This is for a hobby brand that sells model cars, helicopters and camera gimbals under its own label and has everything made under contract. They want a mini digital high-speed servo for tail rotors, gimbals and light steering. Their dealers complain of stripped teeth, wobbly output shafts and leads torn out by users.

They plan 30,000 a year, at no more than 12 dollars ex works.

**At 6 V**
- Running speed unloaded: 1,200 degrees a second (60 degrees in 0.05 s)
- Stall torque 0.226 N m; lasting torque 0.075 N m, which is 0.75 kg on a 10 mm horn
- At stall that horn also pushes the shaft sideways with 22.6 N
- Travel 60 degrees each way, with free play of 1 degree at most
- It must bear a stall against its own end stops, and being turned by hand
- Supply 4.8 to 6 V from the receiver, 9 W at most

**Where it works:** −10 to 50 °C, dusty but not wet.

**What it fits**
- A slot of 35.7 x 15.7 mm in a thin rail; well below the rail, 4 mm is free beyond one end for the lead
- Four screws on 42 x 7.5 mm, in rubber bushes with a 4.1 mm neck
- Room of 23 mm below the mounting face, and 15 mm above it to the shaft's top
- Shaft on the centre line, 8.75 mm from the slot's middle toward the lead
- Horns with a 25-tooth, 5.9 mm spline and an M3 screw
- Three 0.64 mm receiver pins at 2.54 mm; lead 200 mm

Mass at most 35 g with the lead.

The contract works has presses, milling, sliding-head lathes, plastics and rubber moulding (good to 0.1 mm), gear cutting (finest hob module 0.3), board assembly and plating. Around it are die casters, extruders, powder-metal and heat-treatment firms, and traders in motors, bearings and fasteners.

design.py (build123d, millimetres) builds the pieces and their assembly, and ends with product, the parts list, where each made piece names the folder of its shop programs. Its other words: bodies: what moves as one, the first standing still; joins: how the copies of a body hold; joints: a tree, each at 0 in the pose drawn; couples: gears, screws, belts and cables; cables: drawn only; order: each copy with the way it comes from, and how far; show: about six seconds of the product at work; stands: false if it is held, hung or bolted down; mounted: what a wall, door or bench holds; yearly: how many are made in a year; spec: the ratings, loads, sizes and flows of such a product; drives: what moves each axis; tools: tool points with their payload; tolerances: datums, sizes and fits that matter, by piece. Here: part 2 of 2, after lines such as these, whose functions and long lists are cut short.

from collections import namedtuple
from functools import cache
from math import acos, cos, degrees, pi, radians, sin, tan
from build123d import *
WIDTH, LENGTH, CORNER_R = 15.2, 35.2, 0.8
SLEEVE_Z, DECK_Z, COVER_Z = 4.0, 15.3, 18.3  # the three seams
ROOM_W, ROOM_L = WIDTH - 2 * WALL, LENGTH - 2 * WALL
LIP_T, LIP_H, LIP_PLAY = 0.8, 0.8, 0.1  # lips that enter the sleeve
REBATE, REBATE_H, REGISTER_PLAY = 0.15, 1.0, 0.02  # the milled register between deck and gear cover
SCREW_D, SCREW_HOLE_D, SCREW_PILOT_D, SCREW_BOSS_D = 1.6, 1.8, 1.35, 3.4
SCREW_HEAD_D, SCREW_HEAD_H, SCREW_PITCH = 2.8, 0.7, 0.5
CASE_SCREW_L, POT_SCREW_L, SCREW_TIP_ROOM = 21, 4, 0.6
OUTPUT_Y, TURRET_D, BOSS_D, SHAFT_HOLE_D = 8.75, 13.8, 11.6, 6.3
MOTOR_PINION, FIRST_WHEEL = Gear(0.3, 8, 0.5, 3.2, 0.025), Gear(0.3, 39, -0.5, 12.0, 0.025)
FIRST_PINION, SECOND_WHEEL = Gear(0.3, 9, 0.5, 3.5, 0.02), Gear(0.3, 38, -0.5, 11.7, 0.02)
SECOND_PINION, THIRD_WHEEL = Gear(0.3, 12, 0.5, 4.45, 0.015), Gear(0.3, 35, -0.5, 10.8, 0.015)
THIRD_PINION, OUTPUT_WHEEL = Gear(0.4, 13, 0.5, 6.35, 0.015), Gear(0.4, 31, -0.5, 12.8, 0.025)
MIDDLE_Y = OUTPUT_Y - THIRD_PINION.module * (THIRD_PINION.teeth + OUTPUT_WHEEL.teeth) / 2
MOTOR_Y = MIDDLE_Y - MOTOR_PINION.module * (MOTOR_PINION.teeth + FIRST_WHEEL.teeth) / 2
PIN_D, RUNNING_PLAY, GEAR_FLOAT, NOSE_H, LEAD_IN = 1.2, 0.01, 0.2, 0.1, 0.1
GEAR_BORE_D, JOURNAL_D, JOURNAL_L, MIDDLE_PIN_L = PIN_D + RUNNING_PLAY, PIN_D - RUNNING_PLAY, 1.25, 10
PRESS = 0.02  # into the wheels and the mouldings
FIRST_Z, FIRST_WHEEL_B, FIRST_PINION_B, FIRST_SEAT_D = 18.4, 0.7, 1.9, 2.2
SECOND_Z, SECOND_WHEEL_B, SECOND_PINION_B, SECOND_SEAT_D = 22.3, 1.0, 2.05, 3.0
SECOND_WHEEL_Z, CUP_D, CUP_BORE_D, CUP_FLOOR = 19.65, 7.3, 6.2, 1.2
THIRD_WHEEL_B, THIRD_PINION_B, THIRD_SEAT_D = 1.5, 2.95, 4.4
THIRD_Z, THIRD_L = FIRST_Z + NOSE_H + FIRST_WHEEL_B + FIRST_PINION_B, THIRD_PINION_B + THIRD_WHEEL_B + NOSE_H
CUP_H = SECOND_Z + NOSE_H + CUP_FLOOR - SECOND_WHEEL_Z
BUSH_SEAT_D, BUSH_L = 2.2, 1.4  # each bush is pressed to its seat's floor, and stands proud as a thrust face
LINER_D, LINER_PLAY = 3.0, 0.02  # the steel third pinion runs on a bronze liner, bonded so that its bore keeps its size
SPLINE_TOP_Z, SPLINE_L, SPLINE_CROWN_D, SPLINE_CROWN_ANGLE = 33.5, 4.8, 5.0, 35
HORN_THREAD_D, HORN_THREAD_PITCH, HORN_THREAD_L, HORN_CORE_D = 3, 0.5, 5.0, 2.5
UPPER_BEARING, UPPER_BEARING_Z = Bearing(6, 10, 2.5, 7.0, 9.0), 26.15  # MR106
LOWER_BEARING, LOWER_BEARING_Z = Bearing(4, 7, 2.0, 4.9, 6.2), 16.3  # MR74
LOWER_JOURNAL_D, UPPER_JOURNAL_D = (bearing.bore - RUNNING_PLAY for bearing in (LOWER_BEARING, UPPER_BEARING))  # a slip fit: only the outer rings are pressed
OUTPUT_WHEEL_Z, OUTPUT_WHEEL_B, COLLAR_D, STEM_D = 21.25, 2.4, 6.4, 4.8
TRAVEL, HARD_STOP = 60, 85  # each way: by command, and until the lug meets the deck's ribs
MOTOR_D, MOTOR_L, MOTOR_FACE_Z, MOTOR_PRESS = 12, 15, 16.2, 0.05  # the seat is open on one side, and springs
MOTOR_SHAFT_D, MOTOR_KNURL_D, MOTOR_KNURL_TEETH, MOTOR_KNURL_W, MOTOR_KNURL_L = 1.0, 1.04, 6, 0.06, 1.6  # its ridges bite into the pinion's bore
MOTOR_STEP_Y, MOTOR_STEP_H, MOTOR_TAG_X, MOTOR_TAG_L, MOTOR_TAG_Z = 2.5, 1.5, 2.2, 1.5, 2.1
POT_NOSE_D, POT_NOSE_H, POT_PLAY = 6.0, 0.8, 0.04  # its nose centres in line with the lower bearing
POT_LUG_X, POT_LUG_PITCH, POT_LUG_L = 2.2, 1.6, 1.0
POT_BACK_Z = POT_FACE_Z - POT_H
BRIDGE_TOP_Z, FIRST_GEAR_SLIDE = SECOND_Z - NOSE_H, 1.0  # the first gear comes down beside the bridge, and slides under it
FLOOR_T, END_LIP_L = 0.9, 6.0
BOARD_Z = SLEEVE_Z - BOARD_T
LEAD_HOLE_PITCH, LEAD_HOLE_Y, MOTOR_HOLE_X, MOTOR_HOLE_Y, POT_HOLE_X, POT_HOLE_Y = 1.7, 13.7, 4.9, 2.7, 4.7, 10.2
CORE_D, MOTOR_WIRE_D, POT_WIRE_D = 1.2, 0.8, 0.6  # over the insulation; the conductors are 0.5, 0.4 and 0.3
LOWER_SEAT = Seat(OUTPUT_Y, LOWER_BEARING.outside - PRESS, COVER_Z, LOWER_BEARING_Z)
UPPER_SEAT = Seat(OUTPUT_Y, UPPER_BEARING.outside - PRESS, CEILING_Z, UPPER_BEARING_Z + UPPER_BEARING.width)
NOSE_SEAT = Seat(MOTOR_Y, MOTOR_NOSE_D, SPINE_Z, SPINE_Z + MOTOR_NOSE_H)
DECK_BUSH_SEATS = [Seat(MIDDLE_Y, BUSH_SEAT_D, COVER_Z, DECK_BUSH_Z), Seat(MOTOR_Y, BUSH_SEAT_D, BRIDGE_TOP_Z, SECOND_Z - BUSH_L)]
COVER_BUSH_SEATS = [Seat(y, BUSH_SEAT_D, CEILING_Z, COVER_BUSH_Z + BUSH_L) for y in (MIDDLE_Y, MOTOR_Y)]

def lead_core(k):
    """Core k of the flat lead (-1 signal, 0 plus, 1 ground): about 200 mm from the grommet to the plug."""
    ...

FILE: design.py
def motor_wire(side):
    """18 mm from a motor tag to the board, in a loop on the floor."""
    bend, low = 3 * MOTOR_WIRE_D, FLOOR_T + MOTOR_WIRE_D / 2 + 0.05
    inner, turn_y = MOTOR_WIRE_D * 0.6, MOTOR_HOLE_Y + 1.8
    points = [([MOTOR_TAG_X, MOTOR_Y + MOTOR_STEP_Y + MOTOR_TAG_L / 2, MOTOR_TAG_Z - MOTOR_WIRE_D / 2], [0, 1, 0]),
              ([inner, turn_y - bend, low], [0, 1, 0]), ([inner, turn_y, low], [0, 1, 0]), ([inner + bend, turn_y + bend, low], [1, 0, 0]),
              ([inner + 2 * bend, turn_y, low + 0.2], [0, -1, 0.25]), ([MOTOR_HOLE_X, MOTOR_HOLE_Y, BOARD_Z - MOTOR_WIRE_D / 2], [-0.3, -1, 0.8])]
    return [["case", [side * x, y, z], [side * u, v, w]] for (x, y, z), (u, v, w) in points]


def pot_wire(k):
    """24 to 36 mm from a lug to the board, in a loop over it: the board can hang 15 mm below the sleeve to be soldered."""
    bend, radius = 3.2 * POT_WIRE_D, 3.0 + k * (POT_WIRE_D + 0.1)
    lug_y, lug_z, hole_y = OUTPUT_Y + k * POT_LUG_PITCH, POT_BACK_Z - POT_LUG_L, POT_HOLE_Y + k * POT_LUG_PITCH
    left, right, middle = POT_LUG_X - 2 * bend, POT_HOLE_X - 3.0, OUTPUT_Y - 4
    high, low = lug_z - bend, SLEEVE_Z + bend + (k + 1) * POT_WIRE_D
    points = [([POT_LUG_X, lug_y, lug_z], [0, 0, -1]), ([POT_LUG_X - bend, lug_y, high], [-1, 0, 0]),
              ([left - radius, middle, high - 0.5], [0, -1, 0]), ([0, middle - radius, high - 1], [1, 0, 0]),
              ([right + radius, middle, high - 1.5], [0, 1, -0.1]), ([POT_HOLE_X, hole_y - bend, low], [0, 1, -0.4]),
              ([POT_HOLE_X, hole_y, SLEEVE_Z], [0, 0, -1])]
    return [["case", at, way] for at, way in points]


def hinge(name, body, y, **more):
    return {"name": name, "type": "hinge", "on": "case", "moves": body, "at": [0, y, OUTPUT_WHEEL_Z], "axis": [0, 0, 1], **more}


def bore(z, diameter, band, y=0, position=0.02):
    return {"at": [0, y, z], "d": diameter, "size": band, "position": position}


def face(x, z, y=0):
    return {"at": [x, y, z], "place": 0.02}


def seated(seat, position=0.03):
    """The seat's bore, and its floor."""
    return [bore((seat.mouth + seat.floor) / 2, seat.diameter, "H7", seat.y, position), face(seat.diameter / 2 - LEAD_IN, seat.floor, seat.y)]


def held(*features, datums=None):
    return {"general": "ISO 2768-fH", "features": list(features), **({"datums": datums} if datums else {})}


def bought_screw(length, grams):
    return {"bought": f"thread-forming screw for plastics {SCREW_D} x {length}, low pan head, cross recess", "material": "steel, black zinc plated",
            "finish": "blackened steel", "grams": grams,
            "threads": [{"male": True, "d": SCREW_D, "pitch": -SCREW_PITCH, "from": [0, 0, 0], "to": [0, 0, -length]}]}


MOTOR = "coreless DC motor 12 x 15, knurled shaft 1, 6 V, 30000 rpm, 3.1 ohm, 3.6 mN m and 1.9 A at stall"
POT = "servo potentiometer 5k linear, 270 deg, 8.4 mm, 1.5 mm flatted shaft"
PLUG = "servo plug, 3-way 2.54 mm socket, keyed, 3 A"
UPPER, LOWER = "ball bearing MR106, 6 x 10 x 2.5", "ball bearing MR74, 4 x 7 x 2"
CASE_PLASTIC = {"material": "PA6-GF30", "finish": "#232326 plastic"}
GEAR_BRASS = {"material": "brass C360", "finish": "brass"}
GEAR_BRONZE = {"material": "phosphor bronze", "finish": "bronze"}
GEAR_STEEL = {"material": "alloy steel 42CrMo4", "finish": "steel"}
UP, DOWN = [0, 0, 1], [0, 0, -1]

product = {
    "name": "Mini digital high-speed servo, 29 g",
    "yearly": 30000,
    "pieces": {
        "Gear cover": {"folder": "gear_cover", **CASE_PLASTIC},
        "Gear deck": {"folder": "gear_deck", **CASE_PLASTIC},
        "Bottom cover": {"folder": "bottom_cover", **CASE_PLASTIC},
        "Middle case": {"folder": "middle_case", "material": "aluminium 6063-T6", "finish": "#3a44b4 anodised aluminium"},
        "Label": {"folder": "label", "material": "PET", "finish": "#2c2a2c plastic"},
        "Motor pinion": {"folder": "motor_pinion", **GEAR_BRASS},
        "First wheel": {"folder": "first_wheel", **GEAR_BRASS},
        "First pinion": {"folder": "first_pinion", **GEAR_BRONZE},
        "Second wheel": {"folder": "second_wheel", **GEAR_BRASS},
        "Second pinion": {"folder": "second_pinion", **GEAR_STEEL},
        "Third wheel": {"folder": "third_wheel", **GEAR_STEEL},
        "Third pinion": {"folder": "third_pinion", **GEAR_STEEL},
        "Gear liner": {"folder": "gear_liner", **GEAR_BRONZE},
        "Output gear": {"folder": "output_gear", "material": "alloy steel 42CrMo4", "finish": "nickel"},
        "Drive insert": {"folder": "drive_insert", "material": "TPU", "finish": "white plastic"},  # 95 Shore A
        "Pin bush": {"folder": "pin_bush", **GEAR_BRONZE},
        "Control board": {"folder": "control_board", "material": "FR4", "finish": "green"},
        "Board pad": {"folder": "board_pad", "material": "foam", "finish": "black foam"},
        "Grommet": {"folder": "grommet", "material": "rubber NBR", "finish": "black rubber"},
        "Motor can": {"bought": MOTOR, "material": "steel, nickel plated", "finish": "nickel", "grams": 7.8},
        "Motor rotor": {"bought": MOTOR, "material": "copper and steel", "finish": "copper", "grams": 1.2},
        "Potentiometer body": {"bought": POT, "material": "PBT", "finish": "black plastic", "grams": 0.4},
        "Potentiometer shaft": {"bought": POT, "material": "stainless steel", "finish": "steel", "grams": 0.08},
        "Upper bearing inner ring": {"bought": UPPER, "material": "bearing steel", "finish": "steel", "grams": 0.18},
        "Upper bearing outer ring": {"bought": UPPER, "material": "bearing steel", "finish": "steel", "grams": 0.37},
        "Lower bearing inner ring": {"bought": LOWER, "material": "bearing steel", "finish": "steel", "grams": 0.08},
        "Lower bearing outer ring": {"bought": LOWER, "material": "bearing steel", "finish": "steel", "grams": 0.15},
        "Middle pin": {"bought": f"hardened and ground pin {PIN_D} h6 x {MIDDLE_PIN_L}", "material": "bearing steel, hardened", "finish": "steel", "grams": 0.09},
        "Case screw": bought_screw(CASE_SCREW_L, 0.28),
        "Potentiometer screw": bought_screw(POT_SCREW_L, 0.07),
        "Plug housing": {"bought": PLUG, "material": "PBT", "finish": "black plastic", "grams": 0.22},
        "Plug contact": {"bought": PLUG, "material": "brass, gold flash", "finish": "gold", "grams": 0.06},
    },
    "bodies": {
        "case": ["Middle case-1"],
        "output": ["Output gear-1", "Drive insert-1", "Upper bearing inner ring-1", "Lower bearing inner ring-1", "Potentiometer shaft-1"],
        "third gear": ["Third pinion-1", "Third wheel-1", "Gear liner-1"],
        "second gear": ["Second pinion-1", "Second wheel-1"],
        "first gear": ["First pinion-1", "First wheel-1"],
        "rotor": ["Motor rotor-1", "Motor pinion-1"],
    },
    "joins": [
        ["Motor can-1", "Middle case-1", "press"],  # down onto its ledge
        ["Motor pinion-1", "Motor rotor-1", "press"],  # the bore has the shaft's size; only the knurl bites
        ["First pinion-1", "First wheel-1", "press"],  # the pinion's bore is reamed afterwards
        ["Second pinion-1", "Second wheel-1", "press"],
        ["Third pinion-1", "Third wheel-1", "press"],
        ["Gear liner-1", "Third pinion-1", "glue"],  # retaining compound, after the wheel is pressed on
        ["Drive insert-1", "Output gear-1", "press"],
        ["Potentiometer shaft-1", "Drive insert-1", "press"],
        *([f"Pin bush-{n}", "Gear deck-1", "press"] for n in (1, 2)),
        *([f"Pin bush-{n}", "Gear cover-1", "press"] for n in (3, 4)),
        ["Lower bearing outer ring-1", "Gear deck-1", "press"],
        ["Upper bearing outer ring-1", "Gear cover-1", "press"],
        ["Label-1", "Gear cover-1", "glue"],
        ["Board pad-1", "Bottom cover-1", "glue"],
    ],
    "joints": [
        hinge("output", "output", OUTPUT_Y, range=[-TRAVEL, TRAVEL]),  # the controller's range; without power it turns on to HARD_STOP
        hinge("third gear", "third gear", MIDDLE_Y),
        hinge("second gear", "second gear", MOTOR_Y),
        hinge("first gear", "first gear", MIDDLE_Y),
        hinge("rotor", "rotor", MOTOR_Y),
    ],
    "couples": [
        {"follows": "third gear", "drive": "output", "ratio": -OUTPUT_WHEEL.teeth / THIRD_PINION.teeth, "between": ["Third pinion-1", "Output gear-1"]},
        {"follows": "second gear", "drive": "third gear", "ratio": -THIRD_WHEEL.teeth / SECOND_PINION.teeth, "between": ["Second pinion-1", "Third wheel-1"]},
        {"follows": "first gear", "drive": "second gear", "ratio": -SECOND_WHEEL.teeth / FIRST_PINION.teeth, "between": ["First pinion-1", "Second wheel-1"]},
        {"follows": "rotor", "drive": "first gear", "ratio": -FIRST_WHEEL.teeth / MOTOR_PINION.teeth, "between": ["Motor pinion-1", "First wheel-1"]},
    ],
    # The controller's limit of 1.5 A gives 2.8 mN m; x 143 x 0.9 a stage is 0.26 N m at stall (0.24 at 4.8 V). 30000 rpm / 143 is 1257 degrees a second.
    "drives": [{"joint": "output", "by": ["Motor can-1", "Motor rotor-1"], "rated": 0.075, "peak": 0.226, "speed": 1200, "brake": False}],
    "tools": [{"on": "Output gear-1", "at": [0, OUTPUT_Y, SPLINE_TOP_Z], "payload_kg": 0.75}],
    # Supply: 4.8 to 6 V from the receiver, 1.5 A at most, by the red and black cores to J1. It feeds the motor's bridge and the regulator U2.
    # 3.3 V from U2, 5 mA: the controller U1 and the potentiometer.
    # Motor: the bridge Q1 to Q4 (5 A), by two wires from M1. Its interlock and dead time are in the circuit, so no command can short the supply.
    # U1 pulses it at 32 kHz between drive and short-circuit brake, so that the winding's current stays smooth.
    # U1 reads the shunt R8, and shortens the pulses at 1.5 A, at a stall or a reversal.
    # Potentiometer: U1's converter, by three wires from RV1; an open wiper reads 0 V, and U1 brakes. Command pulse: U1's timer, by the white core.
    # U1's program (position loop, braking past the travel, current limit, cut-back on overload, cut-off after 1 s of stall) is loaded at TP1
    # and is no part of this design
    # There is no holding brake, fan or stop button: taking the supply away stops the drive.
    "cables": [
        *({"d": CORE_D, "finish": f"{colour} plastic", "through": lead_core(k)} for k, colour in ((-1, "white"), (0, "red"), (1, "black"))),
        *({"d": MOTOR_WIRE_D, "finish": f"{colour} plastic", "through": motor_wire(side)} for side, colour in ((-1, "red"), (1, "black"))),
        *({"d": POT_WIRE_D, "finish": f"{colour} plastic", "through": pot_wire(k)} for k, colour in ((-1, "red"), (0, "white"), (1, "black"))),
    ],
    "order": [
        {"put": ["Middle case-1"]},
        {"group": "motor", "steps": [{"put": ["Motor can-1", "Motor rotor-1"]}, {"put": ["Motor pinion-1"], "from": UP, "travel": 5}]},
        {"put": ["@motor"], "from": UP, "travel": 20},
        {"group": "first", "steps": [{"put": ["First wheel-1"]}, {"put": ["First pinion-1"], "from": UP, "travel": 4}]},
        {"group": "deck", "steps": [
            {"put": ["Gear deck-1"]},
            {"put": ["Pin bush-1", "Pin bush-2"], "from": UP, "travel": 8},
            {"put": ["Lower bearing inner ring-1", "Lower bearing outer ring-1"], "from": UP, "travel": 8},
            {"put": ["Potentiometer body-1", "Potentiometer shaft-1"], "from": DOWN, "travel": 12},  # with its three wires on
            {"put": ["Potentiometer screw-1", "Potentiometer screw-2"], "from": DOWN, "travel": 8},
            {"put": ["@first"], "path": [[0, FIRST_GEAR_SLIDE, 0], [0, 0, 8]]},
            {"put": ["Middle pin-1"], "from": UP, "travel": 8}]},
        {"put": ["@deck"], "from": UP, "travel": 14},  # the wires hang out through the sleeve
        {"group": "second", "steps": [{"put": ["Second wheel-1"]}, {"put": ["Second pinion-1"], "from": UP, "travel": 5}]},
        {"put": ["@second"], "from": UP, "travel": 10},
        {"group": "output", "steps": [{"put": ["Output gear-1"]}, {"put": ["Drive insert-1"], "from": DOWN, "travel": 5}]},
        {"put": ["@output"], "from": UP, "travel": 13},  # the potentiometer is centred first: its flat and the lug both face the lead
        {"group": "third", "steps": [{"put": ["Third wheel-1"]}, {"put": ["Third pinion-1"], "from": DOWN, "travel": 4},
                                     {"put": ["Gear liner-1"], "from": DOWN, "travel": 6}]},
        {"put": ["@third"], "from": UP, "travel": 14},
        {"group": "cover", "steps": [
            {"put": ["Gear cover-1"]},
            {"put": ["Pin bush-3", "Pin bush-4"], "from": DOWN, "travel": 11},
            {"put": ["Upper bearing inner ring-1", "Upper bearing outer ring-1"], "from": DOWN, "travel": 12}]},
        {"put": ["@cover"], "from": UP, "travel": 18},
        # The lead comes with its plug on, and with the grommet stretched over it and bonded (cyanoacrylate).
        # All eight wires are soldered into the board below the sleeve; it is then folded in, and the motor's two go onto their tags.
        {"put": ["Control board-1"], "from": DOWN, "travel": 15},
        {"put": ["Grommet-1"], "from": DOWN, "travel": 6},
        {"put": ["Plug housing-1", "Plug contact-1", "Plug contact-2", "Plug contact-3"], "from": UP, "travel": 6},
        {"group": "bottom", "steps": [{"put": ["Bottom cover-1"]}, {"put": ["Board pad-1"], "from": UP, "travel": 6}]},
        {"put": ["@bottom"], "from": DOWN, "travel": 8},
        {"put": [f"Case screw-{n}" for n in (1, 2, 3, 4)], "from": DOWN, "travel": 24},
        {"put": ["Label-1"], "from": UP, "travel": 6},
    ],
    "show": [{"move": {"output": TRAVEL}, "seconds": 1.2}, {"move": {"output": -TRAVEL}, "seconds": 2}, {"move": {"output": TRAVEL / 2}, "seconds": 1.2},
             {"move": {"output": -TRAVEL / 2}, "seconds": 0.9}, {"move": {"output": 0}, "seconds": 0.7}],
    "stands": False, "mounted": ["Gear cover-1"],  # screwed down by its tabs
    # Gear centres stay within 0.03 (0.04 at the motor): with the running play every mesh keeps some backlash and a contact ratio over 1.05.
    "tolerances": {
        "Gear deck": held(*(feature for seat in (LOWER_SEAT, *DECK_BUSH_SEATS) for feature in seated(seat)), seated(NOSE_SEAT, 0.05)[0],
                          bore(LOWER_BEARING_Z - 0.5, POT_NOSE_D, "H8", OUTPUT_Y, 0.03),
                          *(face(0, COVER_Z + LIP_H / 2, end * (ROOM_L / 2 + REBATE - REGISTER_PLAY)) for end in (-1, 1)),
                          datums=[[WIDTH / 2 - 0.4, 0, COVER_Z], [0, OUTPUT_Y, LOWER_BEARING_Z + 1]]),
        "Gear cover": held(*(feature for seat in (UPPER_SEAT, *COVER_BUSH_SEATS) for feature in seated(seat)),
                           *(face(0, COVER_Z + LIP_H / 2, end * (ROOM_L / 2 + REBATE)) for end in (-1, 1)),
                           datums=[[WIDTH / 2 - 0.4, 0, COVER_Z], [0, OUTPUT_Y, UPPER_BEARING_Z + 1]]),
        "Middle case": held(bore((SLEEVE_Z + DECK_Z) / 2, MOTOR_D - MOTOR_PRESS, "H7", MOTOR_Y, 0.1)),
        "Output gear": held(bore(1, LOWER_JOURNAL_D, "js6"), bore(UPPER_BEARING_Z - LOWER_BEARING_Z + 1, UPPER_JOURNAL_D, "js6")),
        "Motor pinion": held(bore(0.7, MOTOR_SHAFT_D, "H7")),
        "First wheel": held(bore(0.3, FIRST_SEAT_D, "JS7"), face(2, FIRST_WHEEL_B)),
        "Second wheel": held(bore(CUP_H - 0.6, SECOND_SEAT_D, "JS7"), face(2.5, CUP_H), face(4.5, SECOND_WHEEL_B)),
        "Third wheel": held(bore(0.5, THIRD_SEAT_D, "JS7"), face(3.5, THIRD_WHEEL_B)),
        "First pinion": held(bore(0.5, FIRST_SEAT_D + PRESS, "js6"), bore(1.5, GEAR_BORE_D, "JS7"),
                             face(1.4, NOSE_H + FIRST_WHEEL_B), face(0.9, THIRD_Z - FIRST_Z)),
        "Second pinion": held(bore(JOURNAL_L + 0.6, SECOND_SEAT_D + PRESS, "js6"),
                              *(bore(z, JOURNAL_D, "h6") for z in (JOURNAL_L / 2, 1.5 * JOURNAL_L + NOSE_H + CUP_FLOOR + SECOND_PINION_B)),
                              face(1.8, JOURNAL_L + NOSE_H + CUP_FLOOR), face(1, JOURNAL_L + NOSE_H + CUP_FLOOR + SECOND_PINION_B),
                              datums=[[1, 0, JOURNAL_L], [JOURNAL_D / 2, 0, JOURNAL_L / 2]]),
        "Third pinion": held(bore(0.5, THIRD_SEAT_D + PRESS, "js6"), bore(3, LINER_D, "H7"), face(2.6, NOSE_H + THIRD_WHEEL_B), face(1.9, THIRD_L)),
        "Gear liner": held(bore(0.7, GEAR_BORE_D, "JS7"), bore(2, LINER_D - LINER_PLAY, "js7"), face(1, THIRD_L)),
        "Pin bush": held(bore(0.7, PIN_D, "JS7"), bore(0.7, BUSH_SEAT_D + PRESS, "js7"), face(0.9, BUSH_L)),
    },
    "spec": {"grams": 29, "volts": 6, "watts": 9, "use": "vehicle", "celsius": [-10, 50], "mates": [["Output gear-1", f"M{HORN_THREAD_D}"]],
             "loads": [{"joint": "output", "newton_metres": 0.226},
                       {"on": "Output gear-1", "newtons": 22.6, "way": [1, 0, 0], "at": [0, OUTPUT_Y, SPLINE_TOP_Z]}]},
}
